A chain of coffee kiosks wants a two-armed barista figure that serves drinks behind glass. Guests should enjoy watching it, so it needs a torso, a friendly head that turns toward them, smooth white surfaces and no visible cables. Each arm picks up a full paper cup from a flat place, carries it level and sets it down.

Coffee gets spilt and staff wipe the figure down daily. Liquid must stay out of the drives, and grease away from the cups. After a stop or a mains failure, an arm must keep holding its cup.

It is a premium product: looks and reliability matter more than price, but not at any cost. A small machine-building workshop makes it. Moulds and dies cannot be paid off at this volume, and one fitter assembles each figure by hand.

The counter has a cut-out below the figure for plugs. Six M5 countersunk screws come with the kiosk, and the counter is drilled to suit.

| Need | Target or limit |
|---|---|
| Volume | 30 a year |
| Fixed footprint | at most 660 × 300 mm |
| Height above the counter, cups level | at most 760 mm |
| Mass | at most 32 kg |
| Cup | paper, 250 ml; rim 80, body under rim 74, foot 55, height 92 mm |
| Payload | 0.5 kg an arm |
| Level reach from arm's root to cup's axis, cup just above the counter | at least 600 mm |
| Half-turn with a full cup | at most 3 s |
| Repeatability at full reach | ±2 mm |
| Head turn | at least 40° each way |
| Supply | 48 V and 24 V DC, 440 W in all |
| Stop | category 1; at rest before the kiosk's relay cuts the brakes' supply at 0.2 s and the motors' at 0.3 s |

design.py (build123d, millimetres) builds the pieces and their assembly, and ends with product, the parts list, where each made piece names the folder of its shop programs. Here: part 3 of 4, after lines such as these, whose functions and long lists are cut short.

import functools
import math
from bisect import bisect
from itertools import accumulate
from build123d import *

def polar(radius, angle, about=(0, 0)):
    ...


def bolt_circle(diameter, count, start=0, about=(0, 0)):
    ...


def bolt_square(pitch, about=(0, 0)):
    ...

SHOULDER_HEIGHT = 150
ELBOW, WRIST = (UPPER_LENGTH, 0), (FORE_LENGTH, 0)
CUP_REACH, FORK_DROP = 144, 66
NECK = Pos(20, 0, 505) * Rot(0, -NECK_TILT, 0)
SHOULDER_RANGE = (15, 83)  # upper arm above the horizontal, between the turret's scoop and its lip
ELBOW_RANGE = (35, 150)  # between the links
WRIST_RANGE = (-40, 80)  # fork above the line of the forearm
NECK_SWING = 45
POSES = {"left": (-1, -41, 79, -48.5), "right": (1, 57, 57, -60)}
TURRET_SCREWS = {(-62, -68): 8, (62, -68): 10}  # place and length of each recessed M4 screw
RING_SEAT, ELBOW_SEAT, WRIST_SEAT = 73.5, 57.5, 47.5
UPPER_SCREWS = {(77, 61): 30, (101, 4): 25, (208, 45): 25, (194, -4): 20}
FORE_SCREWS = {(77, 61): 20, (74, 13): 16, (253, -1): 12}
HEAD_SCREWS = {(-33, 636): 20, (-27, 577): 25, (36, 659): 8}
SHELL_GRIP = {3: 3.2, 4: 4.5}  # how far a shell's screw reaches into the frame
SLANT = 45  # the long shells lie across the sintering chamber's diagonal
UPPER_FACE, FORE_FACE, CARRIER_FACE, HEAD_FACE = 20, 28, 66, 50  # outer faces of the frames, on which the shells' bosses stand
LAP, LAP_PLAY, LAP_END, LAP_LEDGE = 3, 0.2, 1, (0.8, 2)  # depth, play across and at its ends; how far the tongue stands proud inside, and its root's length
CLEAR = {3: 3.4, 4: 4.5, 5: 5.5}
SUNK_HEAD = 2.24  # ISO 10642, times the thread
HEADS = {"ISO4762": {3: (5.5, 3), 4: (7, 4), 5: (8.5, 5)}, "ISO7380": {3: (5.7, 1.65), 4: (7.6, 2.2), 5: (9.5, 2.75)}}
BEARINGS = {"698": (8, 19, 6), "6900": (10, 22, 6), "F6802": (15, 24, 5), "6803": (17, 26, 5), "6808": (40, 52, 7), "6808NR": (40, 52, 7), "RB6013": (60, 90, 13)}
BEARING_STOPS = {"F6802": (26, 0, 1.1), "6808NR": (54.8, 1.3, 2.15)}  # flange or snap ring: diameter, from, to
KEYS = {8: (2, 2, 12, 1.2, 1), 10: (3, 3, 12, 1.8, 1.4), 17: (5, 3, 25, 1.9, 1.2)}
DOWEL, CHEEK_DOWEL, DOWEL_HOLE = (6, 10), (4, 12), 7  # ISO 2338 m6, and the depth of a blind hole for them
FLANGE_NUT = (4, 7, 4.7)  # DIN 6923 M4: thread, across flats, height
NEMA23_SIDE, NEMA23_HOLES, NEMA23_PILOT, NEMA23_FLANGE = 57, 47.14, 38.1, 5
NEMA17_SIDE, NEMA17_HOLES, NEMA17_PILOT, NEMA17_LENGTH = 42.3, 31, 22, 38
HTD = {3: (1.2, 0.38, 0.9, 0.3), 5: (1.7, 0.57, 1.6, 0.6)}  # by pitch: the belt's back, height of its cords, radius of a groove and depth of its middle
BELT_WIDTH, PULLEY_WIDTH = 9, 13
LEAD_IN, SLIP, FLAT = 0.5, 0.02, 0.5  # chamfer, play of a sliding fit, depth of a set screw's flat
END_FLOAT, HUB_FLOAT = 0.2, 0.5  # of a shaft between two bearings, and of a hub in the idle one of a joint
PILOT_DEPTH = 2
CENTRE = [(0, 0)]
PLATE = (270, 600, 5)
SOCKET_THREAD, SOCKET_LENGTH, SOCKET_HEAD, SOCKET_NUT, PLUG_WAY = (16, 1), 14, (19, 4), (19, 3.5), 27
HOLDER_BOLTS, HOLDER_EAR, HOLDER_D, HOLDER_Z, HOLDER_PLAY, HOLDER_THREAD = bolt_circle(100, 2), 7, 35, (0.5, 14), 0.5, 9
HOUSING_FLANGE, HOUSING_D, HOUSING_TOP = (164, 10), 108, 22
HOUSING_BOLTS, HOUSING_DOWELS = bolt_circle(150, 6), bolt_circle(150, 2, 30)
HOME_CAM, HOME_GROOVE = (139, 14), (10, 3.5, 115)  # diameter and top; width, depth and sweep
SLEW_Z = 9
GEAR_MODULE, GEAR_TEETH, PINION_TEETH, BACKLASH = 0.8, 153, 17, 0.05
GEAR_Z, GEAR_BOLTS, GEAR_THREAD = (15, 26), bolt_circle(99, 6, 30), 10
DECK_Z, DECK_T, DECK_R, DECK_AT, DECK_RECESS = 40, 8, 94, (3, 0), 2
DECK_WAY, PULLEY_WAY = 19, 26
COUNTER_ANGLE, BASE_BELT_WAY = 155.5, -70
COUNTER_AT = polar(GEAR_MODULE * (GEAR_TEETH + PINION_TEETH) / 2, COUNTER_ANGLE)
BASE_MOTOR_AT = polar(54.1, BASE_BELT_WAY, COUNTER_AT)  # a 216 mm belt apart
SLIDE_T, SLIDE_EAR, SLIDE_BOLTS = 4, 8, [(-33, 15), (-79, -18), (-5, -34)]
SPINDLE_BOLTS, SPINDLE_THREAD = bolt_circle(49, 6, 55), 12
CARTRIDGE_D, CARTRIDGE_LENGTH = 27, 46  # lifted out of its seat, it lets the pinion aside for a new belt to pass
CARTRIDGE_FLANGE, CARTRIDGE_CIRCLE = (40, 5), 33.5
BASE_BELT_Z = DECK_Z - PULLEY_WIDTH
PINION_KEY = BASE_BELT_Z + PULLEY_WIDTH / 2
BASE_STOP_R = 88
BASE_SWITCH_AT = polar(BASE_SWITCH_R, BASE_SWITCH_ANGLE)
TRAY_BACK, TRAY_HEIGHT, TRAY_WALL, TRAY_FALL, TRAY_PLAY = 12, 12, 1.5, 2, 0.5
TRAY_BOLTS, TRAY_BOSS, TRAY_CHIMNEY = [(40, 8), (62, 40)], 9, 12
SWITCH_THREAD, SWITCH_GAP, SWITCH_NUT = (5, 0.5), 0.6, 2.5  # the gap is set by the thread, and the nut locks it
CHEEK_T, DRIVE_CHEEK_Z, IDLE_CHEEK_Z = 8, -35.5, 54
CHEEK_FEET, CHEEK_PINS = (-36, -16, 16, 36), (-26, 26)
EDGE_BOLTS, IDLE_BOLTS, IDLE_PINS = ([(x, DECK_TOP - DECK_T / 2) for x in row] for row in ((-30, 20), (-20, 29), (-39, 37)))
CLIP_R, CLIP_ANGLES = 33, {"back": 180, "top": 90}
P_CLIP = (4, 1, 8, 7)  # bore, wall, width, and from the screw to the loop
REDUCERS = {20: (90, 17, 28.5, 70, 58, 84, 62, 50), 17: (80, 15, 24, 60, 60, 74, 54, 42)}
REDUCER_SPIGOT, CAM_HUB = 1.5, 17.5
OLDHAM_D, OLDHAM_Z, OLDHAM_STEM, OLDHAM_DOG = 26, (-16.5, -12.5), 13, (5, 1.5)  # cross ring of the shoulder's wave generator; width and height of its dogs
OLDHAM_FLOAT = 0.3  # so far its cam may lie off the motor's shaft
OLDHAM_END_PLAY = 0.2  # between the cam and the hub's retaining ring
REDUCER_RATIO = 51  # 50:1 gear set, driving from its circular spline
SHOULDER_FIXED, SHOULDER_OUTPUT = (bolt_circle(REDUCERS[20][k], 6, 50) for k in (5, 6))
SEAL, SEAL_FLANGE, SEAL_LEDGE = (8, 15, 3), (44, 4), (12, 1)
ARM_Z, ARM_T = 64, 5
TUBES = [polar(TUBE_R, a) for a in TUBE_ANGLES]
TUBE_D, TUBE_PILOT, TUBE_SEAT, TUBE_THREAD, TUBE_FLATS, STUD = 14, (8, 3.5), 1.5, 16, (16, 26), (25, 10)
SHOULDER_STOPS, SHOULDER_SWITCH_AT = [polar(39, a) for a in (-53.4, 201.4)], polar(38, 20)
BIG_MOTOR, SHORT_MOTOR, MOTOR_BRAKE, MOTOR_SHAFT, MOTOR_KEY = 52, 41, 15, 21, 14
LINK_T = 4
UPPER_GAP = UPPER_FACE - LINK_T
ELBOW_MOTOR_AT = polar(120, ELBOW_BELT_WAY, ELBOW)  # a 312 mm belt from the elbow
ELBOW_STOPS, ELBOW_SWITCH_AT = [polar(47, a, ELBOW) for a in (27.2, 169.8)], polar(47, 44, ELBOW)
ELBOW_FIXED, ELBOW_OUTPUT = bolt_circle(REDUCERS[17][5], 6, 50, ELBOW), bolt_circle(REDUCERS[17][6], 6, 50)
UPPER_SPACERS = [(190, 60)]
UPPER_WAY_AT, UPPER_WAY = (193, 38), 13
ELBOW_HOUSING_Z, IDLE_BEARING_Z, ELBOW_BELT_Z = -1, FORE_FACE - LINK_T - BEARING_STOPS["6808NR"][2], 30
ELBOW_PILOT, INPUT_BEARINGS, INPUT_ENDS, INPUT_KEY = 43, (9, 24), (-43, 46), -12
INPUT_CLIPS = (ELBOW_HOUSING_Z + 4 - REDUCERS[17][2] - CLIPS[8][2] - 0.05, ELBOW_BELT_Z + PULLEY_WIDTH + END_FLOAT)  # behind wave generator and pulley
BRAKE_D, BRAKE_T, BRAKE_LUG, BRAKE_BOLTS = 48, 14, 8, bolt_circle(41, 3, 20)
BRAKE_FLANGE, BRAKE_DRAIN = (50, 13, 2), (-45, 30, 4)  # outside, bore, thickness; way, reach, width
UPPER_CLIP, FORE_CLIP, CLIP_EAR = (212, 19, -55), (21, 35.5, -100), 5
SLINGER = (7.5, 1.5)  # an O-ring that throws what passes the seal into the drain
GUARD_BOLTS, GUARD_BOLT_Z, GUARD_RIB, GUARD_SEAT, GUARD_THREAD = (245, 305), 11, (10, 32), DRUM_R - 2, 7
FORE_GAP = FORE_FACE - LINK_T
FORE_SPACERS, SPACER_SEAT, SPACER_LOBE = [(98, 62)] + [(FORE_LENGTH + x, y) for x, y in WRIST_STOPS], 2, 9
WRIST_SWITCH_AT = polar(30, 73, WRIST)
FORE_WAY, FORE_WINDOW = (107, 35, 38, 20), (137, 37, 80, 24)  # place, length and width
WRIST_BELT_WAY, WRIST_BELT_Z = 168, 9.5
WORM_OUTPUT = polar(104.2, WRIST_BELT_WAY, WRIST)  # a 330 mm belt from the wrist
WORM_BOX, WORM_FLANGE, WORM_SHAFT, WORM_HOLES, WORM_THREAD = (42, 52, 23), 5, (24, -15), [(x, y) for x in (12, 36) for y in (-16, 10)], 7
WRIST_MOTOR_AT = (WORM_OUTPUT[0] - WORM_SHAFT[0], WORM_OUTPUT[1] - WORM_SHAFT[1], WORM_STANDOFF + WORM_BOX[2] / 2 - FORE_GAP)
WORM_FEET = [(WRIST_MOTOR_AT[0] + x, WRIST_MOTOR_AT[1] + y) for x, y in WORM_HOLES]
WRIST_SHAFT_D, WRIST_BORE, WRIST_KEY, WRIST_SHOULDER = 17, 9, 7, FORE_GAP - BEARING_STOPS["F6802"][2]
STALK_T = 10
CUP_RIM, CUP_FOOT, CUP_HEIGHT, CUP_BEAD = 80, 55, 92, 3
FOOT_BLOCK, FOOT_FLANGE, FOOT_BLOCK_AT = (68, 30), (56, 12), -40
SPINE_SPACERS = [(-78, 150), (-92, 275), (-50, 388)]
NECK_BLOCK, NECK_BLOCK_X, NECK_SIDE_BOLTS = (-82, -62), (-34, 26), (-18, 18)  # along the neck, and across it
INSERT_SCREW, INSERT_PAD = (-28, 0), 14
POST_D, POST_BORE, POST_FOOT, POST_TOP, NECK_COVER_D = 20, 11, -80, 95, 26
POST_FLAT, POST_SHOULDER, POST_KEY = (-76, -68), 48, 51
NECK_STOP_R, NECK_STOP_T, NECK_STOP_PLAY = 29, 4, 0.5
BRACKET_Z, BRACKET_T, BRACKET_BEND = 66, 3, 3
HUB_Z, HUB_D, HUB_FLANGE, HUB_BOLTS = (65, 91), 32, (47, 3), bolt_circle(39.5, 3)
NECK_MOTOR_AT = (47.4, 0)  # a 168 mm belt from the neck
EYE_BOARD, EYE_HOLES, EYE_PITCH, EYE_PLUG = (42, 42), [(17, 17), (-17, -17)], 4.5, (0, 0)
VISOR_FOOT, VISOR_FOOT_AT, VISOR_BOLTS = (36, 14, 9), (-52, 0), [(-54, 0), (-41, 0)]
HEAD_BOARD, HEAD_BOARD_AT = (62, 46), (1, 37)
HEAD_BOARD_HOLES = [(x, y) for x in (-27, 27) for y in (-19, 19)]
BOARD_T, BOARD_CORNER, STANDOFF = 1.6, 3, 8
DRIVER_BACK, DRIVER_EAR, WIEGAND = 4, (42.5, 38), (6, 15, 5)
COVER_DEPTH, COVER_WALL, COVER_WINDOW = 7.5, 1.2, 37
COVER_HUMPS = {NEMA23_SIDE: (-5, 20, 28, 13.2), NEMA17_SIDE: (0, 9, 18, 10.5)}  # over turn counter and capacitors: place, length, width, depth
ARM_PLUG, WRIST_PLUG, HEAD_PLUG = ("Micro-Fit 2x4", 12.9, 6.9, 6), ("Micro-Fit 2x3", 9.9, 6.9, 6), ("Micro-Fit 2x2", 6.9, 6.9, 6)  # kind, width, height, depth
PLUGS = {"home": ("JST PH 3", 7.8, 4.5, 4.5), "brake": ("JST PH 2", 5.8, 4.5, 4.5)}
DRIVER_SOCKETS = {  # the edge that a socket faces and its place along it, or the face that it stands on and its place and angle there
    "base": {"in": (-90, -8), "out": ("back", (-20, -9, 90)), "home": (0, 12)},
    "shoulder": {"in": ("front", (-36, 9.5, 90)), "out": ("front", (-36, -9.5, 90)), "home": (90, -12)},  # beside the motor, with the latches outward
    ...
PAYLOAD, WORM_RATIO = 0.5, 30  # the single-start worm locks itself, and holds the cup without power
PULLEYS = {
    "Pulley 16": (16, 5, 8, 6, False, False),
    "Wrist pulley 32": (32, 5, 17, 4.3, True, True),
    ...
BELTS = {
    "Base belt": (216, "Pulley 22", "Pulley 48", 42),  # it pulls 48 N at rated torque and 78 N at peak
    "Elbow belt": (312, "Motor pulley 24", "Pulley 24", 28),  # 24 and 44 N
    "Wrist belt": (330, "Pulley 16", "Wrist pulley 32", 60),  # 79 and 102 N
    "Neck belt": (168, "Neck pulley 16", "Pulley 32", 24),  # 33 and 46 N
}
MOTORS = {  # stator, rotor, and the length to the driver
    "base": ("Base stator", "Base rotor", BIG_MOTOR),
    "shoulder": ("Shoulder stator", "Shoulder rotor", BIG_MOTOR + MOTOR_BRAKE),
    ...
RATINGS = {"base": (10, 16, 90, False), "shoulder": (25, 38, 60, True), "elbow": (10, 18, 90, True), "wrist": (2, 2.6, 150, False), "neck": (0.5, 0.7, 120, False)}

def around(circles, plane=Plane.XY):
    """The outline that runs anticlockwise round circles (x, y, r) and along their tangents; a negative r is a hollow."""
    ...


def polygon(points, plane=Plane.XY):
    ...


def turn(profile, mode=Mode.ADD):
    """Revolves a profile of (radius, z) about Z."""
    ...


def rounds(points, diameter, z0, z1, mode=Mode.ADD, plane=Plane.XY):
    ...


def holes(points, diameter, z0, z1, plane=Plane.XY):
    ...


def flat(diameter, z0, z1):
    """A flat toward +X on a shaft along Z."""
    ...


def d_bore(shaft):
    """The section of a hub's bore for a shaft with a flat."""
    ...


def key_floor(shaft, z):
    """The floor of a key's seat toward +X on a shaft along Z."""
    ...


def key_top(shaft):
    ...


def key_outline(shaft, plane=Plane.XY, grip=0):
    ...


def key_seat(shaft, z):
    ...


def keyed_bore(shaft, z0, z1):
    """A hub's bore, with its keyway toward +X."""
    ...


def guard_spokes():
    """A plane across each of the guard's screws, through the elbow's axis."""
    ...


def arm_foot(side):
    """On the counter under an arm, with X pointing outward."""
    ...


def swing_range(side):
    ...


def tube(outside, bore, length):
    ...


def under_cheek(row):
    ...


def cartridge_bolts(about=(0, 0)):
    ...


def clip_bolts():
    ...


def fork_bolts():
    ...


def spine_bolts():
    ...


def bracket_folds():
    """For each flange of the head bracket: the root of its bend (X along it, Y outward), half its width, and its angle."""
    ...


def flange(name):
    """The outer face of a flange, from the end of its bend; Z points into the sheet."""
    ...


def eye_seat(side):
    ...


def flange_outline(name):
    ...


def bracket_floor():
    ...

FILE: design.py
def bracket_threads():
    """The place of each M3 thread; Z points into the sheet."""
    threads = [Pos(spot) for spot in HUB_BOLTS + VISOR_BOLTS]
    threads += [flange("right side") * Pos(HEAD_BOARD_AT) * Pos(spot) for spot in HEAD_BOARD_HOLES]
    for name, side in (("left", -1), ("right", 1)):
        threads += [flange(name + " eye") * eye_seat(side) * Pos(-x, y) for x, y in EYE_HOLES]
        threads += [(NECK * Pos(0, 0, BRACKET_Z)).inverse() * Pos(x, side * HEAD_FACE, z) * Rot(side * 90, 0, 0) for x, z in HEAD_SCREWS]
    return threads


def make_head_bracket():
    with BuildPart() as bracket:
        extrude(bracket_floor(), BRACKET_T)
        for name, (root, half, angle) in bracket_folds().items():
            edge = polygon([(-half, 0), (half, 0), (half, BRACKET_T), (-half, BRACKET_T)], Plane(root * Rot(90, 0, 0)))
            revolve(edge, Axis((root * Pos(0, 0, BRACKET_T + BRACKET_BEND)).position, Plane(root).x_dir), angle)
            extrude(flange(name) * flange_outline(name), BRACKET_T)
        for place in bracket_threads():
            holes(CENTRE, 3, -0.5, BRACKET_T + 0.5, Plane(place))
    return bracket.part


def board(size, mounts):
    with BuildPart() as laminate:
        with BuildSketch():
            RectangleRounded(*size, BOARD_CORNER)
        extrude(amount=BOARD_T)
        holes(mounts, 3.2, 0, BOARD_T)
    return laminate.part


def make_eye_board():
    return board(EYE_BOARD, EYE_HOLES)


def make_head_board():
    return board(HEAD_BOARD, HEAD_BOARD_HOLES)


# ================================================================ bought parts
def make_screw(standard, size, length):
    with BuildPart() as screw:
        rounds(CENTRE, size, -length, 0)
        chamfer(screw.edges().sort_by(Axis.Z)[0], 0.11 * size)
        top = 0
        if standard in HEADS:
            diameter, top = HEADS[standard][size]
            rounds(CENTRE, diameter, 0, top)
            fillet(screw.edges().sort_by(Axis.Z)[-1], top * (0.85 if standard == "ISO7380" else 0.1))
        elif standard == "ISO10642":
            turn([(0, 0), (SUNK_HEAD * size / 2, 0), (0, -SUNK_HEAD * size / 2)])
        with BuildSketch(Plane.XY.offset(top)):
            RegularPolygon(size * {"ISO4762": 0.4, "ISO4026": 0.25}.get(standard, 0.31), 6, major_radius=False)
        extrude(amount=-0.4 * size, mode=Mode.SUBTRACT)
    return screw.part


def make_bearing_ring(name, outer):
    bore, outside, width = BEARINGS[name]
    race = bore + 0.32 * (outside - bore)
    with BuildPart() as ring:
        rounds(CENTRE, outside if outer else race, 0, width)
        if outer and name in BEARING_STOPS:
            rounds(CENTRE, *BEARING_STOPS[name])
        holes(CENTRE, race + 0.1 if outer else bore, 0, width)
        if name in BEARING_STOPS:  # the row of balls, which holds the floating inner ring in the located outer one
            with Locations((0, 0, width / 2)):
                Torus(race / 2, 0.7 if outer else 0.75, mode=Mode.ADD if outer else Mode.SUBTRACT)
    return ring.part


def make_key(shaft):
    with BuildPart() as key:
        extrude(key_outline(shaft), KEYS[shaft][1])
    return key.part


def make_stud():
    with BuildPart() as stud:
        rounds(CENTRE, 5, -STUD[0], 0)
        chamfer(stud.edges().filter_by(GeomType.CIRCLE), LEAD_IN)
    return stud.part


def make_slinger():
    """As it sits, stretched onto the input shaft."""
    with BuildPart() as ring:
        Torus((SEAL[0] + SLINGER[1]) / 2 - 0.1, SLINGER[1] / 2)
    return ring.part


def make_p_clip():
    """Its screw is on the origin, and its loop lies along Y."""
    bore, wall, width, reach = P_CLIP
    loop = [(reach, bore / 2 + wall)]
    with BuildPart() as clip:
        rounds(CENTRE, width, 0, 2 * wall)
        Box(reach, width, 2 * wall, align=(Align.MIN, Align.CENTER, Align.MIN))
        rounds(loop, bore + 2 * wall, -width / 2, width / 2, plane=Plane.XZ)
        holes(loop, bore, -width / 2, width / 2, Plane.XZ)
        holes(CENTRE, CLEAR[3], 0, 2 * wall)
    return clip.part


def make_lip_seal():
    return tube(SEAL[1], SEAL[0], SEAL[2])


def make_cable_bush(hole):
    with BuildPart() as bush:
        rounds(CENTRE, hole, -5, 0)  # ribs round the shank grip the hole
        rounds(CENTRE, hole + 3, 0, 1.5)
        holes(CENTRE, hole - 2, -5, 1.5)
        fillet(bush.edges().group_by(Axis.Z)[-1], 1)
    return bush.part


def make_grommet():
    length, width = FORE_WAY[2:]
    with BuildPart() as grommet:
        for z, height, grow, mode in ((-1, 1, 3, Mode.ADD), (0, LINK_T, 0, Mode.ADD), (LINK_T, 1, 3, Mode.ADD), (-1, LINK_T + 2, -2, Mode.SUBTRACT)):
            with BuildSketch(Plane.XY.offset(z)):
                SlotOverall(length + grow, width + grow)
            extrude(amount=height, mode=mode)
    return grommet.part


def make_dowel(diameter, length):
    with BuildPart() as dowel:
        rounds(CENTRE, diameter, 0, length)
        chamfer(dowel.edges().filter_by(GeomType.CIRCLE), diameter / 10)
    return dowel.part


def make_clip(groove, outside, thickness, mouth):
    with BuildPart() as clip:
        with BuildSketch():
            Circle(outside / 2)
            Circle(groove / 2, mode=Mode.SUBTRACT)
            Rectangle(outside, mouth, align=(Align.MAX, Align.CENTER), mode=Mode.SUBTRACT)
        extrude(amount=thickness)
    return clip.part


def hexagon(flats, z=0):
    with BuildSketch(Plane.XY.offset(z)) as outline:
        RegularPolygon(flats / 2, 6, major_radius=False)
    return outline.sketch


def make_standoff(size, flats, length, male, female):
    with BuildPart() as post:
        extrude(hexagon(flats), length)
        rounds(CENTRE, size, -male, 0)
        holes(CENTRE, size, length - female, length)
    return post.part


def make_nut(size, flats, height):
    with BuildPart() as nut:
        extrude(hexagon(flats), height)
        holes(CENTRE, size, 0, height)
    return nut.part


def make_flange_nut():
    with BuildPart() as nut:
        add(make_nut(*FLANGE_NUT))
        add(tube(10, FLANGE_NUT[0], 1))
    return nut.part


def make_home_switch(length):
    """Its sensing face is on Z = 0."""
    with BuildPart() as switch:
        rounds(CENTRE, SWITCH_THREAD[0], -length, 0)
        chamfer(switch.edges().filter_by(GeomType.CIRCLE), 0.3)
    return switch.part

def make_stop_pin(diameter, length, thread):
    with BuildPart() as pin:
        rounds(CENTRE, diameter, 0, length)
        fillet(pin.edges().sort_by(Axis.Z)[-1], 0.8)
        rounds(CENTRE, thread, -thread, 0)
        extrude(hexagon(thread - 1, length), -3, mode=Mode.SUBTRACT)
    return pin.part


def make_socket(poles):
    """It screws in from below, up to Z = 0."""
    flats, head = SOCKET_HEAD
    with BuildPart() as socket:
        rounds(CENTRE, SOCKET_THREAD[0], 0, SOCKET_LENGTH)
        extrude(hexagon(flats), -head)
        holes(CENTRE, 12, -head, 7)
        rounds(bolt_circle(6, poles), 1.3, 0, 7)
    return socket.part


def make_cup():
    """Its rolled rim lies on Z = 0."""
    top, foot, bottom, paper = CUP_RIM / 2 - CUP_BEAD, CUP_FOOT / 2, CUP_BEAD - CUP_HEIGHT, 0.5
    with BuildPart() as cup:
        turn([(0, bottom + 5), (foot - paper, bottom + 5), (foot - paper, bottom), (foot, bottom), (top, 0), (CUP_RIM / 2, 0), (CUP_RIM / 2, CUP_BEAD), (top - paper, CUP_BEAD), (top - paper, 0), (foot, bottom + 5 + paper), (0, bottom + 5 + paper)])
        fillet(cup.edges().filter_by(GeomType.CIRCLE).filter_by(lambda e: e.radius > top + 1 or e.center().Z > 1), 1.4)
    return cup.part


def pulley_radius(teeth, pitch):
    return teeth * pitch / math.tau - HTD[pitch][1]


def make_pulley(teeth, pitch, bore, hub, flanged, keyed):
    """With a small boss at each end. Its key or flat lies toward X and takes the torque; the set screw there only keeps it in line."""
    radius, length, (_, _, groove, sink) = pulley_radius(teeth, pitch), PULLEY_WIDTH + hub, HTD[pitch]
    with BuildPart() as pulley:
        with BuildSketch(Plane.XY.offset(0.5)):
            Circle(radius)
            with PolarLocations(radius - sink, teeth):
                Circle(groove, mode=Mode.SUBTRACT)
        extrude(amount=PULLEY_WIDTH - 1)
        if flanged:
            for z in (0.5, PULLEY_WIDTH - 1.5):
                rounds(CENTRE, 2 * radius + 4, z, z + 1)
        rounds(CENTRE, bore + 2, 0, length)
        if hub:
            rounds(CENTRE, bore + 9, PULLEY_WIDTH - 0.5, length)
        if keyed:
            keyed_bore(bore, 0, length)
        else:
            extrude(d_bore(bore), length, mode=Mode.SUBTRACT)
        holes([(0, set_screw_z(hub, flanged))], 3, 0, radius + 3, Plane.YZ)
    return pulley.part


def set_screw_z(hub, flanged):
    """In the hub of a motor's pulley, or else between the teeth."""
    return PULLEY_WIDTH + hub / 2 if hub and not flanged else PULLEY_WIDTH / 2


def make_belt(name, span):
    # Round a pulley at the origin and one along X, at the height of their teeth; its own teeth are left off
    first, second = (PULLEYS[pulley][:2] for pulley in BELTS[name][1:3])
    loop = lambda grow: around([(0, 0, pulley_radius(*first) + grow), (span, 0, pulley_radius(*second) + grow)], Plane.XY.offset(2))
    with BuildPart() as belt:
        extrude(loop(HTD[first[1]][0]), BELT_WIDTH)
        extrude(loop(0), BELT_WIDTH, mode=Mode.SUBTRACT)
    return belt.part


def nema23_section(z):
    with BuildSketch(Plane.XY.offset(z)) as outline:
        Rectangle(NEMA23_SIDE, NEMA23_SIDE)
        with GridLocations(NEMA23_SIDE, NEMA23_SIDE, 2, 2):
            RectangleRounded(19, 19, 4.5, mode=Mode.SUBTRACT)
    return outline.sketch


def make_nema23_stator(length):
    """NEMA 23: the face is on Z = 0, and the shaft points along Z."""
    with BuildPart() as motor:
        with BuildSketch():
            RectangleRounded(NEMA23_SIDE, NEMA23_SIDE, 4.5)
        extrude(amount=-NEMA23_FLANGE)
        extrude(nema23_section(0), -length)
        rounds(CENTRE, NEMA23_PILOT, 0, 1.6)
        holes(bolt_square(NEMA23_HOLES), 5, -NEMA23_FLANGE, 0)
        holes(CENTRE, 31, 9 - length, -9)
        holes(CENTRE, 8.05, -length, 2)
    return motor.part


def make_nema17_stator():
    with BuildPart() as motor:
        Box(NEMA17_SIDE, NEMA17_SIDE, NEMA17_LENGTH, align=(Align.CENTER, Align.CENTER, Align.MAX))
        chamfer(motor.edges().filter_by(Axis.Z), 4)
        rounds(CENTRE, NEMA17_PILOT, 0, 2)
        holes(bolt_square(NEMA17_HOLES), 3, -5, 0)
        holes(CENTRE, 23, 9 - NEMA17_LENGTH, -9)
        holes(CENTRE, 5.05, -NEMA17_LENGTH, 2)
    return motor.part


def make_rotor(core, shaft, length, reach, tail=0):
    """The rear end of its shaft carries the encoder's magnet."""
    with BuildPart() as rotor:
        rounds(CENTRE, shaft, -length - tail, reach)
        chamfer(rotor.edges().sort_by(Axis.Z)[-1], LEAD_IN)
        rounds(CENTRE, core, 9.1 - length, -9.1)
        if tail:
            rounds(CENTRE, 30, -length - 5.9, -length - 3.1)  # brake disc
            key_seat(shaft, MOTOR_KEY)
        else:
            flat(shaft, 3, reach)
    return rotor.part


def make_motor_brake():
    with BuildPart() as brake:
        extrude(nema23_section(0), -MOTOR_BRAKE)
        holes(CENTRE, 32, -6, -3)
        holes(CENTRE, 10, -MOTOR_BRAKE, 0)
    return brake.part


def make_elbow_brake():
    with BuildPart() as brake:
        rounds(CENTRE, BRAKE_D, -BRAKE_T, 0)
        holes(CENTRE, 27, -5, -2)
        holes(CENTRE, 13, -BRAKE_T, 0)
        holes(BRAKE_BOLTS, CLEAR[3], -BRAKE_T, 0)
        holes(BRAKE_BOLTS, 6.2, -BRAKE_T, -BRAKE_LUG)
    return brake.part


def make_elbow_brake_disc():
    with BuildPart() as rotor:
        rounds(CENTRE, 26, -4.9, -2.1)
        rounds(CENTRE, 12, -12, -2.1)
        extrude(d_bore(8), -BRAKE_T, mode=Mode.SUBTRACT)
    return rotor.part


def plug_sizes(joint, name):
    beyond_brakes = joint == "wrist" or (joint, name) == ("elbow", "out")
    return PLUGS.get(name, HEAD_PLUG if joint == "neck" else WRIST_PLUG if beyond_brakes else ARM_PLUG)


def driver_socket(joint, name):
    """The mouth of a socket on a joint's driver: Z points out, X along the pins."""
    edge, offset = DRIVER_SOCKETS[joint][name]
    _, _, height, depth = plug_sizes(joint, name)
    if edge == "back":
        return Pos(*offset[:2], -DRIVER_BACK - depth - 2) * Rot(180, 0, offset[2])
    if edge == "front":
        return Pos(*offset[:2], BOARD_T - DRIVER_BACK + depth + 2) * Rot(0, 0, offset[2])
    return Rot(0, 0, edge) * Pos(NEMA23_SIDE / 2, offset, -DRIVER_BACK - height / 2 - 0.6) * Rot(0, 90, 90)


def driver_outline(joint, inset, z):
    """The section of its motor; the shoulder's has an ear for two sockets."""
    with BuildSketch(Plane.XY.offset(z)) as outline:
        if joint in ("wrist", "neck"):
            RectangleRounded(NEMA17_SIDE, NEMA17_SIDE, 6)
        else:
            add(nema23_section(0))
        if joint == "shoulder":
            RectangleRounded(*DRIVER_EAR, 4, align=(Align.MAX, Align.CENTER))
        if inset:
            offset(amount=-inset)
    return outline.sketch


def socket_bodies(joint, mode):
    for name in DRIVER_SOCKETS[joint]:
        _, width, height, depth = plug_sizes(joint, name)
        with Locations(driver_socket(joint, name)):
            Box(width + 1.4, height + 1.4, depth + 2.1, align=(Align.CENTER, Align.CENTER, Align.MAX), mode=mode)
            Box(width + 0.2, height + 0.2, depth + 0.1, align=(Align.CENTER, Align.CENTER, Align.MAX), mode=Mode.SUBTRACT)


def make_driver(joint):
    """A closed-loop driver on the back of its motor, which is on Z = 0. The encoder chip faces the shaft; in the arms a Wiegand sensor behind it counts turns without power."""
    with BuildPart() as driver:
        extrude(driver_outline(joint, COVER_WALL + 0.3, -DRIVER_BACK), BOARD_T)
        rounds(bolt_square(NEMA17_HOLES), 5, -DRIVER_BACK - 1.6, 0)
        with Locations((0, 0, BOARD_T - DRIVER_BACK)):
            Box(5, 4, 3)
        with Locations((9, 0, -DRIVER_BACK)):
            Box(7, 7, 2.8)
        if joint != "neck":
            with Locations((0, 0, -DRIVER_BACK)):
                Box(*WIEGAND, align=(Align.CENTER, Align.CENTER, Align.MAX))
        if joint not in ("wrist", "neck"):
            with Locations((0, 0, -DRIVER_BACK)), GridLocations(7, 46, 4, 2):
                Box(5, 6, 2)
            rounds([(-10, -9), (-10, 9)], 6.3, -DRIVER_BACK - 7.7, -DRIVER_BACK)
        socket_bodies(joint, Mode.ADD)
    return driver.part


def make_driver_cover(joint):
    """It comes on the motor, sealed to its back and round the sockets."""
    place, length, width, depth = COVER_HUMPS[NEMA17_SIDE if joint == "wrist" else NEMA23_SIDE]
    with BuildPart() as cover:
        for inset, mode in ((0, Mode.ADD), (COVER_WALL, Mode.SUBTRACT)):
            extrude(driver_outline(joint, inset, -inset), 2 * inset - COVER_DEPTH, mode=mode)
            with Locations((place, 0, -depth / 2)):
                Box(length - 2 * inset, width - 2 * inset, depth - 2 * inset, mode=mode)
        Box(COVER_WINDOW, COVER_WINDOW, 2 * COVER_WALL, mode=Mode.SUBTRACT)
        socket_bodies(joint, Mode.SUBTRACT)
    return cover.part


def make_flexspline(size):
    """The fixed ring of a strain-wave unit with its hat-shaped flexspline; its input face is on Z = 0."""
    outside, width, length, output, pilot, fixed, _, cam = REDUCERS[size]
    with BuildPart() as ring:
        rounds(CENTRE, outside, -width, 0)
        rounds(CENTRE, pilot, 0, REDUCER_SPIGOT)
        holes(CENTRE, output + 0.1, -width, -2)
        turn([(output / 2, -width / 2 - 5.1), (output / 2 + 4.1, -width / 2 - 1), (output / 2, -width / 2 + 3.1)], Mode.SUBTRACT)  # race of the crossed rollers
        rounds(CENTRE, cam + 1.8, 3 - length, 0)
        holes(CENTRE, cam + 0.1, -length, REDUCER_SPIGOT)
        holes(bolt_circle(fixed, 6, 50), CLEAR[3], -width, 0)
    return ring.part


def make_circular_spline(size):
    _, width, length, output, _, _, bolts, cam = REDUCERS[size]
    with BuildPart() as ring:
        turn([(cam / 2 + 1, -length), (output / 2, -length), (output / 2, -width / 2 - 5), (output / 2 + 4, -width / 2 - 1), (output / 2, -width / 2 + 3), (output / 2, -3), (cam / 2 + 1, -3)])
        holes(bolt_circle(bolts, 6, 50), 3, -length, 7 - length)
    return ring.part


def oldham_dogs(z, angle, play=0):
    """Two dogs across the cross ring; with play, the slots for them."""
    with BuildSketch(Plane.XY.offset(z)) as dogs:
        Circle(OLDHAM_D / 2)
        Circle(OLDHAM_STEM / 2 + OLDHAM_FLOAT, mode=Mode.SUBTRACT)
        Rectangle(OLDHAM_D + 2, OLDHAM_DOG[0] + play, rotation=angle, mode=Mode.INTERSECT)
    return dogs.sketch


def make_wave_generator(size):
    """The elbow's is keyed to the input shaft. The shoulder's centres itself in the flexspline, and is driven through an Oldham coupling."""
    length, cam = REDUCERS[size][2], REDUCERS[size][7]
    with BuildPart() as generator:
        rounds(CENTRE, cam, 4 - length, 12 - length)
        if size == 20:
            holes(CENTRE, OLDHAM_STEM + 2 * OLDHAM_FLOAT, -length, 0)
            extrude(oldham_dogs(OLDHAM_Z[0], 90), OLDHAM_DOG[1])
        else:
            rounds(CENTRE, CAM_HUB, 4 - length, -REDUCER_SPIGOT)
            keyed_bore(8, -length, 0)
    return generator.part


def make_oldham_ring():
    with BuildPart() as ring:
        rounds(CENTRE, OLDHAM_D, *OLDHAM_Z)
        holes(CENTRE, OLDHAM_STEM + 2 * OLDHAM_FLOAT, *OLDHAM_Z)
        extrude(oldham_dogs(OLDHAM_Z[0], 90, SLIP), OLDHAM_DOG[1], mode=Mode.SUBTRACT)
        extrude(oldham_dogs(OLDHAM_Z[1], 0, SLIP), -OLDHAM_DOG[1], mode=Mode.SUBTRACT)
    return ring.part


def make_oldham_hub():
    """Keyed to the motor's shaft, and locked by a set screw. The cam's thrust, 60 N at peak torque, goes through it to the motor's clamped front bearing."""
    far = 4 - REDUCERS[20][2] - OLDHAM_END_PLAY
    with BuildPart() as hub:
        rounds(CENTRE, CAM_HUB, OLDHAM_Z[1], 0)
        rounds(CENTRE, OLDHAM_D, OLDHAM_Z[1], OLDHAM_Z[1] + 2)
        extrude(oldham_dogs(OLDHAM_Z[1], 0), -OLDHAM_DOG[1])
        rounds(CENTRE, OLDHAM_STEM, far, 0)
        rounds(CENTRE, CAM_HUB, far - 1, far)  # its retaining ring
        keyed_bore(8, far - 1, 0)
        holes([(0, CHEEK_T - MOTOR_KEY)], 3, 0, CAM_HUB, Plane.YZ)
    return hub.part


def make_worm_gearbox():
    """The worm lies along X, and the output shaft along Z."""
    length, height, width = WORM_BOX
    with BuildPart() as gearbox:
        with Locations((0, NEMA17_SIDE / 2)):
            Box(length, height, width, align=(Align.MIN, Align.MAX, Align.CENTER))
        fillet(gearbox.edges().filter_by(Axis.Z).group_by(Axis.X)[-1], 10)
        with BuildSketch(Plane.YZ):  # NEMA 17 face
            RectangleRounded(NEMA17_SIDE, NEMA17_SIDE, 5)
        extrude(amount=WORM_FLANGE)
        holes(bolt_square(NEMA17_HOLES), CLEAR[3], 0, WORM_FLANGE, Plane.YZ)
        holes(CENTRE, NEMA17_PILOT + 2 * SLIP, 0, PILOT_DEPTH + 0.5, Plane.YZ)
        holes(CENTRE, 11, 0, 36, Plane.YZ)
        holes(WORM_HOLES, 4, -width / 2, WORM_THREAD - width / 2)
        holes([WORM_SHAFT], 24, -4.1, 4.1)
        holes([WORM_SHAFT], 8.05, -10, width)
    return gearbox.part


def make_worm():
    with BuildPart() as worm:
        add(make_rotor(22, 5, NEMA17_LENGTH, 34))
        rounds(CENTRE, 9, 14, 33)
    return worm.part


def make_worm_wheel():
    face = WORM_BOX[2] / 2
    with BuildPart() as wheel:
        rounds(CENTRE, 8, -9, face + 20)
        chamfer(wheel.edges().sort_by(Axis.Z)[-1], LEAD_IN)
        rounds(CENTRE, 21, -4, 4)
        flat(8, face, face + 20)
    return wheel.part


# ================================================================ placing and order of assembly
PLACES, BODIES, PIECES = {}, {"frame": []}, {}
JOINS, JOINTS, COUPLES, DRIVES, TOOLS, HARNESSES = [], [], [], [], [], []
FLIP, ORIGIN, SIDE_VIEW = Rot(180, 0, 0), Location(), Rot(90, 0, 0)
HEAD_SHELL_WAY = [(0, LAP + LAP_PLAY, 0), (-6, 7.3, 0.3), (-2, 32, 0), (0, 100, 40)]  # out of its lap, round the visor, and over the collar
UP, DOWN, AHEAD = (0, 0, 1), (0, 0, -1), (1, 0, 0)
# Every screw, set screw and stop pin goes in with medium threadlocker, and the reducers' faces get flange sealant.
SCREW_KINDS = {"Cap": "ISO4762", "Button": "ISO7380", "Countersunk": "ISO10642", "Set": "ISO4026"}


def at(frame, z=0, spot=(0, 0)):
    return frame * Pos(*spot, z)


def point(frame, *spot):
    return [round(v, 4) for v in (frame * Pos(*spot)).position]


def direction(frame, way=UP):
    return [round(v, 7) for v in (frame * Pos(*way)).position - frame.position]


def put(name, link, *places):
    """Places copies of a piece on a link, and gives their names."""
    known = PLACES.setdefault(name, [])
    names = [f"{name}-{len(known) + k + 1}" for k in range(len(places))]
    known.extend(places)
    BODIES.setdefault(link, []).extend(names)
    return names


def last(name):
    return f"{name}-{len(PLACES[name])}"


def copies(name, piece):
    return [place * piece for place in PLACES[name]]


class Steps(list):
    """The steps that build the robot, or one of its groups."""

    def bring(self, names, frame, way=UP, travel=60):
        self.append({"put": names, "from": direction(frame, way), "travel": travel})

    def steer(self, names, frame, *moves):
        """Brings copies in by several moves, given from their place outward."""
        self.append({"put": names, "path": [direction(frame, move) for move in moves]})

    def fit(self, name, link, *places, way=UP, travel=60, **joins):
        names = put(name, link, *places)
        self.bring(names, places[0], way, travel)
        JOINS.extend([copy, last(other), kind] for kind, other in joins.items() for copy in names)

    def group(self, name, steps, frame, way=UP, travel=100):
        self.append({"group": name, "steps": steps})
        self.bring(["@" + name], frame, way, travel)

    def screws(self, name, link, face, spots, turned=ORIGIN, clear=5):
        self.fit(name, link, *[face * Pos(spot) * turned for spot in spots], travel=int(name.split("x")[-1]) + clear)

    def set_screw(self, link, frame, tip, size=3, length=4):
        self.screws(f"Set screw M{size}x{length}", link, frame, [(tip + length, 0)], Rot(0, 90, 0))

    def key(self, link, frame, shaft, z, seated_in, lift=50):
        names = put("Key {}x{}x{}".format(*KEYS[shaft]), link, frame * Location(key_floor(shaft, z)))
        self.steer(names, frame, (lift, 0, 0), (0, 0, 60))
        JOINS.append([names[0], last(seated_in), "press"])

    def bearing(self, name, place, inner, outer, housing, way=UP):
        rings = put(f"Bearing {name} inner", inner, place) + put(f"Bearing {name} outer", outer, place)
        self.bring(rings, place, way)
        JOINS.append([rings[1], last(housing), "press"])

    def pulley(self, name, link, place, way=UP):
        _, _, bore, hub, flanged, keyed = PULLEYS[name]
        self.fit(name, link, place, way=way)
        self.set_screw(link, at(place, set_screw_z(hub, flanged)), key_top(bore) if keyed else bore / 2 - FLAT)

    def belt(self, name, link, frame, first, second):
        """It is laid round its flanged pulley first. The motor's pulley slides into it, and the motor is drawn back with twice the strand's tension and clamped."""
        slant = math.degrees(math.atan2(second[1] - first[1], second[0] - first[0]))
        self.append({"put": put(name, link, frame * Pos(first) * Rot(0, 0, slant)), "in_place": "wound"})

    def switch(self, link, tip, nut, name="Home switch"):
        self.fit(name, link, tip, travel=30)
        self.fit("Switch nut", link, nut, travel=25)

    def shell(self, name, link, place, frame, face, screws, way):
        self.bring(put(name, link, place), frame, (0, 0, way), 140)
        self.shell_screws(link, frame, face, screws, way)

    def shell_screws(self, link, frame, face, screws, way, size=4):
        for spot, length in screws.items():
            self.screws(f"Button screw M{size}x{length}", link, at(frame, way * (face + length - SHELL_GRIP[size])), [spot], ORIGIN if way > 0 else FLIP, 30)


def hinge(name, on, moves, frame, limits=None, now=0):
    JOINTS.append({"name": name, "type": "hinge", "on": on, "moves": moves, "at": point(frame), "axis": direction(frame)})
    if limits:
        JOINTS[-1]["range"] = [end - now for end in limits]


def follower(name, on, frame, drive, pair, **how):
    """A rotor or shaft that turns with another joint, through a pair of pieces."""
    hinge(name, on, name, frame)
    COUPLES.append({"follows": name, "drive": drive, "between": [last(piece) for piece in pair], **how})


def motor(joint, name, link, rotor, place):
    """A stepper with its driver; the rotor's flat or key lies toward X."""
    (stator, core, length), steps = MOTORS[joint], Steps()
    parts = put(stator, link, place) + put(core, rotor, place) + put(f"{joint.title()} driver", link, at(place, -length))
    if joint != "neck":
        parts += put(f"{joint.title()} driver cover", link, at(place, -length))
    if joint == "shoulder":
        parts += put("Motor brake", link, at(place, -BIG_MOTOR))
    steps.append({"put": parts})
    DRIVES.append({"joint": name, "by": parts[:2], **dict(zip(("rated", "peak", "speed", "brake"), RATINGS[joint]))})
    return steps


class Arm:
    """The frames and link names of one arm."""

    def __init__(self, name):
        self.name = name
        side, heading, self.lift, self.dip = POSES[name]
        self.swing, self.swings = heading - side * 90, swing_range(side)
        self.foot = arm_foot(side)
        self.turret = self.foot * Rot(0, 0, self.swing)
        self.shoulder = at(self.turret, SHOULDER_HEIGHT) * SIDE_VIEW
        self.upper = self.shoulder * Rot(0, 0, self.lift)
        self.elbow = self.upper * Pos(ELBOW)
        self.fore = self.elbow * Rot(0, 0, self.dip - self.lift)
        self.wrist = self.fore * Pos(WRIST) * Rot(0, 0, -self.dip)

    def names(self, *words):
        return [f"{self.name} {word}" for word in words]


def build_base(arm, order):
    joint, turret, counter, rotor, housing_name, slew_name, cheek_name, cartridge_name, deck_name, pinion_name, motor_name = arm.names(
        "base", "turret", "countershaft", "base rotor", "base housing", "slew bearing", "drive cheek", "cartridge", "deck", "pinion", "base motor"
    )
    foot, frame, deck_top, reducer = arm.foot, arm.turret, DECK_Z + DECK_T, at(arm.shoulder, DRIVE_CHEEK_Z)
    hinge(joint, "frame", turret, frame, arm.swings, arm.swing)
    order.fit("Dowel", "frame", *[foot * Pos(spot) for spot in HOUSING_DOWELS], press="Base plate")  # m6 in H7, driven in with retaining compound
    housing = Steps()
    housing.fit("Socket holder", "frame", foot)
    housing.fit("Socket nut", "frame", at(foot, HOLDER_Z[1]) * Rot(0, 0, 90), way=(0, -1, 0), travel=80)
    housing.fit("Arm socket", "frame", at(foot, PLATE[2]), way=DOWN)
    housing.fit("Base housing", "frame", foot)
    housing.screws("Countersunk screw M4x12", "frame", at(foot, HOLDER_Z[0]), HOLDER_BOLTS, FLIP)
    order.group(housing_name, housing, foot)
    order.screws("Button screw M5x10", "frame", at(foot, HOUSING_FLANGE[1]), HOUSING_BOLTS)
    order.fit("Kerb", "frame", at(foot, PLATE[2]), glue="Base plate")

    slew = Steps()
    slew.fit("Spindle", turret, frame)
    slew.bring(put("Crossed roller inner", turret, at(frame, SLEW_Z)) + put("Crossed roller outer", "frame", at(frame, SLEW_Z)), frame)
    slew.fit("Spindle sleeve", turret, at(frame, HOUSING_TOP))
    order.group(slew_name, slew, frame)
    order.fit("Ring gear", "frame", foot)
    order.screws("Countersunk screw M4x12", "frame", at(foot, GEAR_Z[1]), GEAR_BOLTS)

    deck, cheek = Steps(), Steps()
    deck.fit("Deck", turret, at(frame, DECK_Z))
    deck.fit(f"Cable bush {DECK_WAY}", turret, at(frame, deck_top), press="Deck")
    deck.fit("Cheek dowel", turret, *[at(frame, deck_top - DOWEL_HOLE, spot) for spot in under_cheek(CHEEK_PINS)], press="Deck")
    deck.fit("Cheek dowel", turret, *[at(arm.shoulder, IDLE_CHEEK_Z - CHEEK_DOWEL[1] / 2, spot) for spot in IDLE_PINS], press="Deck")
    cheek.fit("Drive cheek", turret, reducer)
    cheek.fit("Seal ring", turret, reducer, way=DOWN, press="Drive cheek")
    cheek.fit("Lip seal", turret, at(reducer, PILOT_DEPTH), way=DOWN, press="Seal ring")

    cartridge, pinion, shaft, (journal, _, width) = Steps(), Steps(), frame * Pos(COUNTER_AT), BEARINGS["6900"]
    cartridge.fit("Cartridge", turret, at(shaft, DECK_Z))
    cartridge.bearing("6900", at(shaft, DECK_Z), counter, turret, "Cartridge", DOWN)
    cartridge.fit("Bearing spacer", counter, at(shaft, DECK_Z + width))
    cartridge.bearing("6900", at(shaft, DECK_Z + CARTRIDGE_LENGTH - width), counter, turret, "Cartridge")
    deck.group(cartridge_name, cartridge, frame)
    deck.screws("Cap screw M3x12", turret, at(shaft, deck_top + CARTRIDGE_FLANGE[1]), cartridge_bolts())
    deck.group(cheek_name, cheek, frame)
    deck.screws("Countersunk screw M4x16", turret, at(frame, DECK_Z), under_cheek(CHEEK_FEET), FLIP)
    shaft *= Rot(0, 0, COUNTER_ANGLE + 180 + 180 / PINION_TEETH + (COUNTER_ANGLE + arm.swing) * GEAR_TEETH / PINION_TEETH)
    pinion.fit("Pinion shaft", counter, shaft)
    pinion.key(counter, shaft, journal, PINION_KEY, "Pinion shaft")
    pinion.pulley("Pulley 48", counter, at(shaft, BASE_BELT_Z))
    pinion.belt("Base belt", turret, at(frame, BASE_BELT_Z), BASE_MOTOR_AT, COUNTER_AT)
    deck.group(pinion_name, pinion, frame, DOWN)
    deck.fit("Pinion clip", counter, at(frame, DECK_Z + CARTRIDGE_LENGTH + END_FLOAT, COUNTER_AT) * Rot(0, 0, 180), way=AHEAD, travel=20, snap="Pinion shaft")
    deck.fit("Base stop pin", turret, at(frame, DECK_Z, (BASE_STOP_R, 0)) * FLIP)
    deck.switch(turret, at(frame, HOME_CAM[1] + SWITCH_GAP, BASE_SWITCH_AT) * FLIP, at(frame, deck_top, BASE_SWITCH_AT), "Base switch")
    order.group(deck_name, deck, frame)
    order.screws("Countersunk screw M4x16", turret, at(frame, deck_top), SPINDLE_BOLTS)
    order.steer(put("Drip tray", turret, at(frame, deck_top)), frame, (0, 0, TRAY_HEIGHT), (100, 0, 0))
    order.screws("Button screw M4x20", turret, at(frame, deck_top + TRAY_HEIGHT), TRAY_BOLTS)

    face = at(frame, deck_top + SLIDE_T)
    drive = motor("base", joint, turret, rotor, face * Pos(BASE_MOTOR_AT) * FLIP)
    drive.fit("Motor slide", turret, at(frame, deck_top), way=DOWN)
    drive.screws("Cap screw M4x8", turret, at(face, NEMA23_FLANGE), bolt_square(NEMA23_HOLES, BASE_MOTOR_AT))
    drive.pulley("Pulley 22", rotor, at(frame, BASE_BELT_Z, BASE_MOTOR_AT), DOWN)
    order.group(motor_name, drive, frame, travel=180)
    order.screws("Cap screw M4x10", turret, face, SLIDE_BOLTS)
    arm.base_done = last("Cap screw M4x10")
    follower(counter, turret, shaft, joint, ("Pinion shaft", "Ring gear"), ratio=GEAR_TEETH / PINION_TEETH)
    follower(rotor, turret, frame * Pos(BASE_MOTOR_AT), counter, ("Pulley 22", "Pulley 48"), belt=last("Base belt"))


def build_shoulder(arm, order):
    joint, turret, upper, rotor, motor_name, cheek_name = arm.names("shoulder", "turret", "upper arm", "shoulder rotor", "shoulder motor", "idle cheek")
    frame, reducer, motor_face = arm.shoulder, at(arm.shoulder, DRIVE_CHEEK_Z), at(arm.shoulder, DRIVE_CHEEK_Z + CHEEK_T)
    hinge(joint, turret, upper, frame, SHOULDER_RANGE, arm.lift)
    order.group(motor_name, motor("shoulder", joint, turret, rotor, motor_face * FLIP), frame)  # a fitting sleeve leads each shaft through its lip seal
    order.screws("Cap screw M4x12", turret, at(motor_face, NEMA23_FLANGE), bolt_square(NEMA23_HOLES))
    order.fit("P-clip", turret, *[motor_face * Rot(0, 0, angle) * Pos(CLIP_R, 0) for angle in CLIP_ANGLES.values()], travel=20)
    order.screws("Button screw M3x8", turret, at(motor_face, 2 * P_CLIP[1]), clip_bolts())
    order.key(rotor, motor_face * FLIP, 8, MOTOR_KEY, "Shoulder rotor", lift=2)
    order.bring([put(part, rotor, reducer)[0] for part in ("Wave generator 20", "Oldham ring", "Oldham hub")], frame, DOWN)
    order.set_screw(rotor, at(motor_face, -MOTOR_KEY), key_top(8))
    order.bring(put("Flexspline 20", turret, reducer) + put("Circular spline 20", upper, at(arm.upper, DRIVE_CHEEK_Z)), frame, DOWN)
    order.screws("Cap screw M3x25", turret, at(reducer, -REDUCERS[20][1]), SHOULDER_FIXED, FLIP)
    order.fit("Drive arm", upper, at(arm.upper, -ARM_Z - ARM_T), way=DOWN)
    order.screws("Countersunk screw M3x10", upper, at(arm.upper, -ARM_Z - ARM_T), SHOULDER_OUTPUT, FLIP)
    follower(rotor, turret, frame, joint, ("Wave generator 20", "Circular spline 20"), ratio=REDUCER_RATIO, unit=True)

    cheek, outside = Steps(), IDLE_CHEEK_Z + CHEEK_T
    cheek.fit("Idle cheek", turret, at(frame, IDLE_CHEEK_Z))
    cheek.bearing("6808", at(frame, outside - BEARINGS["6808"][2]), upper, turret, "Idle cheek")
    cheek.fit("Shoulder stop pin", turret, *[at(frame, outside, spot) for spot in SHOULDER_STOPS])
    cheek.switch(turret, at(frame, ARM_Z - SWITCH_GAP, SHOULDER_SWITCH_AT), at(frame, IDLE_CHEEK_Z, SHOULDER_SWITCH_AT) * FLIP)
    order.group(cheek_name, cheek, frame)
    order.screws("Countersunk screw M4x16", turret, at(frame, outside), IDLE_BOLTS)
    order.fit("Shell carrier", turret, at(frame, outside))
    order.screws("Button screw M4x20", turret, at(frame, CARRIER_FACE), EDGE_BOLTS)
    order.fit("Shell carrier", turret, at(frame, -CARRIER_FACE), way=DOWN)
    order.screws("Button screw M4x12", turret, at(frame, -CARRIER_FACE), EDGE_BOLTS, FLIP)


def build_upper_arm(arm, order):
    joint, upper, fore, shaft, rotor, frame_name, housing_name, motor_name = arm.names("elbow", "upper arm", "forearm", "elbow input", "elbow rotor", "upper frame", "elbow housing", "elbow motor")
    frame, elbow, reducer = arm.upper, arm.elbow, at(arm.elbow, ELBOW_HOUSING_Z)
    hinge(joint, upper, fore, elbow, ELBOW_RANGE, 180 + arm.dip - arm.lift)
    housing = Steps()
    housing.fit("Elbow housing", upper, elbow)
    for z, way in zip(INPUT_BEARINGS, (DOWN, UP)):
        housing.bearing("698", at(elbow, z), shaft, upper, "Elbow housing", way)
    housing.fit("Input shaft", shaft, elbow, way=DOWN)
    housing.pulley("Pulley 24", shaft, at(elbow, ELBOW_BELT_Z))
    housing.key(shaft, elbow, 8, INPUT_KEY, "Input shaft")
    housing.fit("Wave generator 17", shaft, reducer, way=DOWN)
    housing.fit("Shaft clip", shaft, *[at(elbow, z) for z in INPUT_CLIPS], way=AHEAD, travel=30, snap="Input shaft")

    link, stud_end = Steps(), UPPER_GAP + STUD[0] - STUD[1]
    link.fit("Upper motor plate", upper, at(frame, UPPER_GAP))
    link.fit("Shoulder tube", upper, *[at(frame, UPPER_FACE, spot) for spot in TUBES])
    link.fit("Stud", upper, *[at(frame, stud_end, spot) for spot in TUBES], way=DOWN)
    link.fit("Elbow stop pin", upper, *[at(frame, UPPER_FACE, spot) for spot in ELBOW_STOPS])
    link.switch(upper, at(frame, FORE_GAP - SWITCH_GAP, ELBOW_SWITCH_AT), at(frame, UPPER_GAP, ELBOW_SWITCH_AT) * FLIP)
    drive = motor("elbow", joint, upper, rotor, at(frame, UPPER_GAP, ELBOW_MOTOR_AT))
    drive.pulley("Motor pulley 24", rotor, at(frame, ELBOW_BELT_Z + PULLEY_WIDTH, ELBOW_MOTOR_AT) * FLIP, DOWN)
    link.group(motor_name, drive, frame, DOWN)
    link.screws("Cap screw M4x16", upper, at(frame, UPPER_GAP - NEMA23_FLANGE), bolt_square(NEMA23_HOLES, ELBOW_MOTOR_AT), FLIP)
    link.fit("Flange nut", upper, *[at(frame, UPPER_FACE, spot) for spot in bolt_square(NEMA23_HOLES, ELBOW_MOTOR_AT)])
    link.fit("Link spacer", upper, *[at(frame, -UPPER_GAP, spot) for spot in TUBES + UPPER_SPACERS], way=DOWN)
    link.screws("Button screw M5x12", upper, at(frame, UPPER_FACE), UPPER_SPACERS)
    link.group(housing_name, housing, frame, DOWN)
    link.bring(put("Flexspline 17", upper, reducer) + put("Circular spline 17", fore, at(arm.fore, ELBOW_HOUSING_Z)), frame, DOWN)
    link.fit("Upper window plate", upper, at(frame, -UPPER_FACE), way=DOWN)
    link.fit(f"Cable bush {UPPER_WAY}", upper, at(frame, -UPPER_GAP, UPPER_WAY_AT), travel=12, press="Upper window plate")
    link.screws("Cap screw M3x40", upper, at(frame, UPPER_FACE), ELBOW_FIXED)
    link.screws("Button screw M5x12", upper, at(frame, -UPPER_FACE), UPPER_SPACERS, FLIP)
    link.fit("Stud", upper, *[at(frame, -stud_end, spot) * FLIP for spot in TUBES])
    link.fit("Shoulder tube", upper, *[at(frame, -UPPER_FACE, spot) * FLIP for spot in TUBES])
    link.fit("Elbow guard", upper, elbow, way=(0, -1, 0))
    for spoke in guard_spokes():
        link.screws("Button screw M3x12", upper, at(elbow * Location(spoke), GUARD_SEAT), CENTRE)
    order.append({"group": frame_name, "steps": link})
    order.steer(["@" + frame_name], frame, (0, 0, TUBE_SEAT + 0.5), polar(150, 25))
    order.screws("Countersunk screw M5x16", upper, at(frame, -ARM_Z - ARM_T), TUBES, FLIP)
    order.fit("Idle arm", upper, at(frame, ARM_Z))
    order.screws("Countersunk screw M5x16", upper, at(frame, ARM_Z + ARM_T), TUBES)
    follower(shaft, upper, elbow, joint, ("Wave generator 17", "Circular spline 17"), ratio=REDUCER_RATIO, unit=True)

def build_forearm(arm, order):
    joint, upper, fore, fork, shaft, rotor, wheel, worm, motor_name, wrist_name, plate_name, idle_name = arm.names(
        "wrist", "upper arm", "forearm", "fork", "elbow input", "elbow rotor", "worm wheel", "wrist rotor", "wrist motor", "wrist shaft", "forearm drive side", "forearm idle side"
    )
    frame, keyed, outside = arm.fore, arm.wrist * Rot(0, 0, -90), at(arm.fore, -FORE_FACE)
    gearbox, brake_z = frame * Pos(WRIST_MOTOR_AT), -FORE_FACE - BRAKE_FLANGE[2]
    hinge(joint, fore, fork, arm.wrist, WRIST_RANGE, -arm.dip)
    link = Steps()
    link.fit("Forearm drive plate", fore, outside)
    link.fit("Lip seal", fore, outside, way=DOWN, press="Forearm drive plate")
    link.fit("Grommet", fore, outside * Pos(FORE_WAY[:2]), snap="Forearm drive plate")
    link.bearing("F6802", at(frame, -WRIST_SHOULDER, WRIST) * FLIP, fork, fore, "Forearm drive plate", DOWN)
    link.switch(fore, at(frame, -STALK_T / 2 - SWITCH_GAP, WRIST_SWITCH_AT), at(frame, -FORE_GAP, WRIST_SWITCH_AT))
    link.fit("Forearm spacer", fore, *[at(frame, -FORE_GAP - SPACER_SEAT, spot) for spot in FORE_SPACERS])
    link.screws("Button screw M5x12", fore, outside, FORE_SPACERS, FLIP)
    drive = motor("wrist", joint, fore, worm, gearbox * Rot(0, 90, 0))
    drive[0]["put"] += put("Worm gearbox", fore, gearbox) + put("Worm wheel", wheel, gearbox * Pos(WORM_SHAFT))
    for x, y in bolt_square(NEMA17_HOLES):
        head = at(gearbox * Rot(0, 90, 0), WORM_FLANGE, (x, y))
        drive.steer(put("Cap screw M3x8", fore, head), head, (0, 0, 9), (2 * x, 0, 0))
    drive.fit("Gearbox standoff", fore, *[at(gearbox, -WORM_BOX[2] / 2, spot) * FLIP for spot in WORM_HOLES])
    link.group(motor_name, drive, frame)
    link.screws("Button screw M4x10", fore, outside, WORM_FEET, FLIP)
    wrist = Steps()
    wrist.fit("Wrist shaft", fork, keyed)
    wrist.key(fork, keyed, WRIST_SHAFT_D, WRIST_KEY, "Wrist shaft")
    wrist.bring(put("Stalk", fork, at(arm.wrist, -STALK_T / 2)) + put("Wrist liner", fore, frame), frame)  # the stalk is laid in the liner first
    wrist.set_screw(fork, keyed, key_top(WRIST_SHAFT_D), 4, 6)
    wrist.pulley("Wrist pulley 32", fork, at(keyed, WRIST_BELT_Z + PULLEY_WIDTH) * FLIP, DOWN)
    wrist.belt("Wrist belt", fore, at(frame, WRIST_BELT_Z), WORM_OUTPUT, WRIST)
    link.group(wrist_name, wrist, frame)
    link.pulley("Pulley 16", wheel, at(frame, WRIST_BELT_Z, WORM_OUTPUT))
    order.group(plate_name, link, frame, DOWN)
    order.screws("Countersunk screw M3x8", fore, outside, ELBOW_OUTPUT, FLIP)
    order.fit("Slinger", shaft, at(arm.elbow, brake_z + BRAKE_FLANGE[2] / 2), way=DOWN, press="Input shaft")
    order.fit("Brake flange", fore, at(frame, brake_z), way=DOWN)
    order.bring(put("Elbow brake", fore, at(frame, brake_z)) + put("Elbow brake disc", shaft, at(arm.elbow, brake_z)), frame, DOWN)
    order.screws("Cap screw M3x14", fore, at(frame, brake_z - BRAKE_LUG), BRAKE_BOLTS, FLIP)
    order.fit("Clip standoff", upper, at(arm.upper, -UPPER_FACE, UPPER_CLIP[:2]) * FLIP, travel=15)
    for link_name, link_frame, (x, y, way) in ((upper, arm.upper, UPPER_CLIP), (fore, frame, FORE_CLIP)):
        clip = at(link_frame, brake_z, (x, y)) * Rot(0, 0, way) * FLIP
        order.fit("P-clip", link_name, clip, travel=20)
        order.screws("Button screw M3x6" if link_name == upper else "Button screw M3x8", link_name, at(clip, 2 * P_CLIP[1]), CENTRE)

    idle = Steps()
    idle.fit("Forearm idle plate", fore, at(frame, FORE_GAP))
    idle.bearing("6808NR", at(frame, IDLE_BEARING_Z), upper, fore, "Forearm idle plate", DOWN)
    idle.bearing("F6802", at(frame, WRIST_SHOULDER, WRIST), fork, fore, "Forearm idle plate", DOWN)
    order.group(idle_name, idle, frame, travel=40)
    order.screws("Button screw M5x12", fore, at(frame, FORE_FACE), FORE_SPACERS)
    order.belt("Elbow belt", upper, at(arm.upper, ELBOW_BELT_Z), ELBOW_MOTOR_AT, ELBOW)
    follower(rotor, upper, arm.upper * Pos(ELBOW_MOTOR_AT), shaft, ("Motor pulley 24", "Pulley 24"), belt=last("Elbow belt"))
    follower(wheel, fore, frame * Pos(WORM_OUTPUT), joint, ("Pulley 16", "Wrist pulley 32"), belt=last("Wrist belt"))
    follower(worm, fore, gearbox * Rot(0, 90, 0), wheel, ("Worm rotor", "Worm wheel"), ratio=WORM_RATIO, unit=True)


def clothe_arm(arm, order):
    turret, upper, fore, fork = arm.names("turret", "upper arm", "forearm", "fork")
    halves = (("a", -1, FLIP), ("b", 1, ORIGIN))
    for half, way, _ in halves:
        order.shell(f"Upper shell {half}", upper, arm.upper * Rot(0, 0, -SLANT), arm.upper, UPPER_FACE, UPPER_SCREWS, way)
    for half, way, turned in halves:
        order.shell(f"Forearm shell {half}", fore, arm.fore * Rot(0, 0, -SLANT), arm.fore, FORE_FACE, FORE_SCREWS, way)
        order.shell(f"Turret shell {half}", turret, arm.shoulder, arm.shoulder, CARRIER_FACE, TURRET_SCREWS, way)
        order.fit("Shoulder ring", upper, at(arm.upper * turned, RING_SEAT), glue=f"Upper shell {half}")
        order.fit("Centre cap", upper, at(arm.upper * turned, RING_SEAT), glue="Shoulder ring")
        order.fit("Elbow disc", fore, at(arm.fore * turned, ELBOW_SEAT), glue=f"Forearm shell {half}")
        order.fit("Wrist disc", fore, at(arm.fore * turned, WRIST_SEAT, WRIST), glue=f"Forearm shell {half}")
    JOINS.extend([last(f"{link} shell b"), last(f"{link} shell a"), "snap"] for link in ("Turret", "Upper", "Forearm"))
    hand = arm.wrist * Pos(CUP_REACH, -FORK_DROP) * Rot(-90, 0, 0)
    order.fit("Fork", fork, hand)
    order.screws("Countersunk screw M4x10", fork, hand, fork_bolts())
    TOOLS.append({"on": last("Fork"), "at": point(hand), "payload_kg": PAYLOAD})


def build_spine(spine):
    spine.fit("Spine plate", "frame", at(SIDE_VIEW, -UPPER_FACE))
    spine.fit("Foot block", "frame", Pos(FOOT_BLOCK_AT, 0, PLATE[2]), way=(0, -1, 0))
    spine.fit("Bus socket", "frame", Pos(FOOT_BLOCK_AT, 0, PLATE[2]), way=DOWN)
    spine.fit("Link spacer", "frame", *[at(SIDE_VIEW, -UPPER_GAP, spot) for spot in SPINE_SPACERS])
    spine.fit("Neck block", "frame", at(NECK, NECK_BLOCK[0]), way=(0, -1, 0))
    spine.screws("Button screw M5x12", "frame", at(SIDE_VIEW, -UPPER_FACE), spine_bolts(), FLIP)
    keyed = NECK * Rot(0, 0, -90)
    post = Steps()
    post.fit("Neck post", "frame", keyed)
    for end in (at(keyed, POST_TOP), at(keyed, POST_FOOT) * FLIP):
        post.fit(f"Cable bush {POST_BORE}", "frame", end, press="Neck post")
    spine.group("neck post", post, NECK)
    spine.set_screw("frame", at(keyed, sum(NECK_BLOCK) / 2), POST_D / 2 - FLAT, 4, 6)
    spine.fit("Spine plate", "frame", at(SIDE_VIEW, UPPER_GAP))
    spine.screws("Button screw M5x12", "frame", at(SIDE_VIEW, UPPER_FACE), spine_bolts())
    spine.fit("Chest insert", "frame", ORIGIN, way=direction(NECK), travel=200)
    spine.screws("Button screw M4x25", "frame", at(NECK, NECK_BLOCK[1] + INSERT_PAD), [INSERT_SCREW])
    spine.key("frame", keyed, BEARINGS["6803"][0], POST_KEY, "Neck post")
    spine.fit("Neck cover", "frame", at(NECK, NECK_BLOCK[1] + INSERT_PAD), travel=160)
    spine.fit("Neck stop", "frame", at(keyed, POST_SHOULDER))
    spine.fit("Neck stop pin", "frame", at(keyed, POST_SHOULDER + NECK_STOP_T, (0, -NECK_STOP_R)))
    spine.pulley("Pulley 32", "frame", at(keyed, POST_SHOULDER + NECK_STOP_T))
    spine.belt("Neck belt", "head", at(NECK, POST_SHOULDER + NECK_STOP_T), NECK_MOTOR_AT, CENTRE[0])


def mount_board(name, steps, face, spots):
    steps.fit("Standoff", "head", *[face * Pos(spot) for spot in spots], travel=15)
    steps.fit(name, "head", at(face, STANDOFF), travel=10)
    steps.screws("Button screw M3x6", "head", at(face, STANDOFF + BOARD_T), spots)


def build_head(order):
    head, floor, belt_z = Steps(), at(NECK, BRACKET_Z), HUB_Z[0] - PULLEY_WIDTH
    hinge("neck", "frame", "head", NECK, (-NECK_SWING, NECK_SWING))
    head.fit("Head bracket", "head", floor)
    mount_board("Head board", head, at(floor * flange("right side"), BRACKET_T, HEAD_BOARD_AT), HEAD_BOARD_HOLES)
    for name, side in (("left", -1), ("right", 1)):
        mount_board("Eye board", head, floor * flange(name + " eye") * eye_seat(side) * Rot(0, 180, 0), EYE_HOLES)
    head.fit("Head hub", "head", NECK, travel=100)
    head.screws("Cap screw M3x6", "head", at(floor, BRACKET_T + HUB_FLANGE[1]), HUB_BOLTS)
    head.bearing("6803", at(NECK, HUB_Z[0]), "frame", "head", "Head hub", DOWN)
    head.bearing("6803", at(NECK, HUB_Z[1] - BEARINGS["6803"][2]), "frame", "head", "Head hub")
    drive = motor("neck", "neck", "head", "neck rotor", at(floor, BRACKET_T, NECK_MOTOR_AT) * FLIP)
    drive.pulley("Neck pulley 16", "neck rotor", at(NECK, belt_z, NECK_MOTOR_AT), DOWN)
    head.group("neck motor", drive, NECK)
    head.screws("Button screw M3x6", "head", floor, bolt_square(NEMA17_HOLES, NECK_MOTOR_AT), FLIP)
    order.group("head frame", head, NECK)
    order.fit("Neck circlip", "frame", at(NECK, HUB_Z[1] + END_FLOAT), travel=20, snap="Neck post")
    follower("neck rotor", "head", NECK * Pos(NECK_MOTOR_AT), "neck", ("Neck pulley 16", "Pulley 32"), belt=last("Neck belt"))
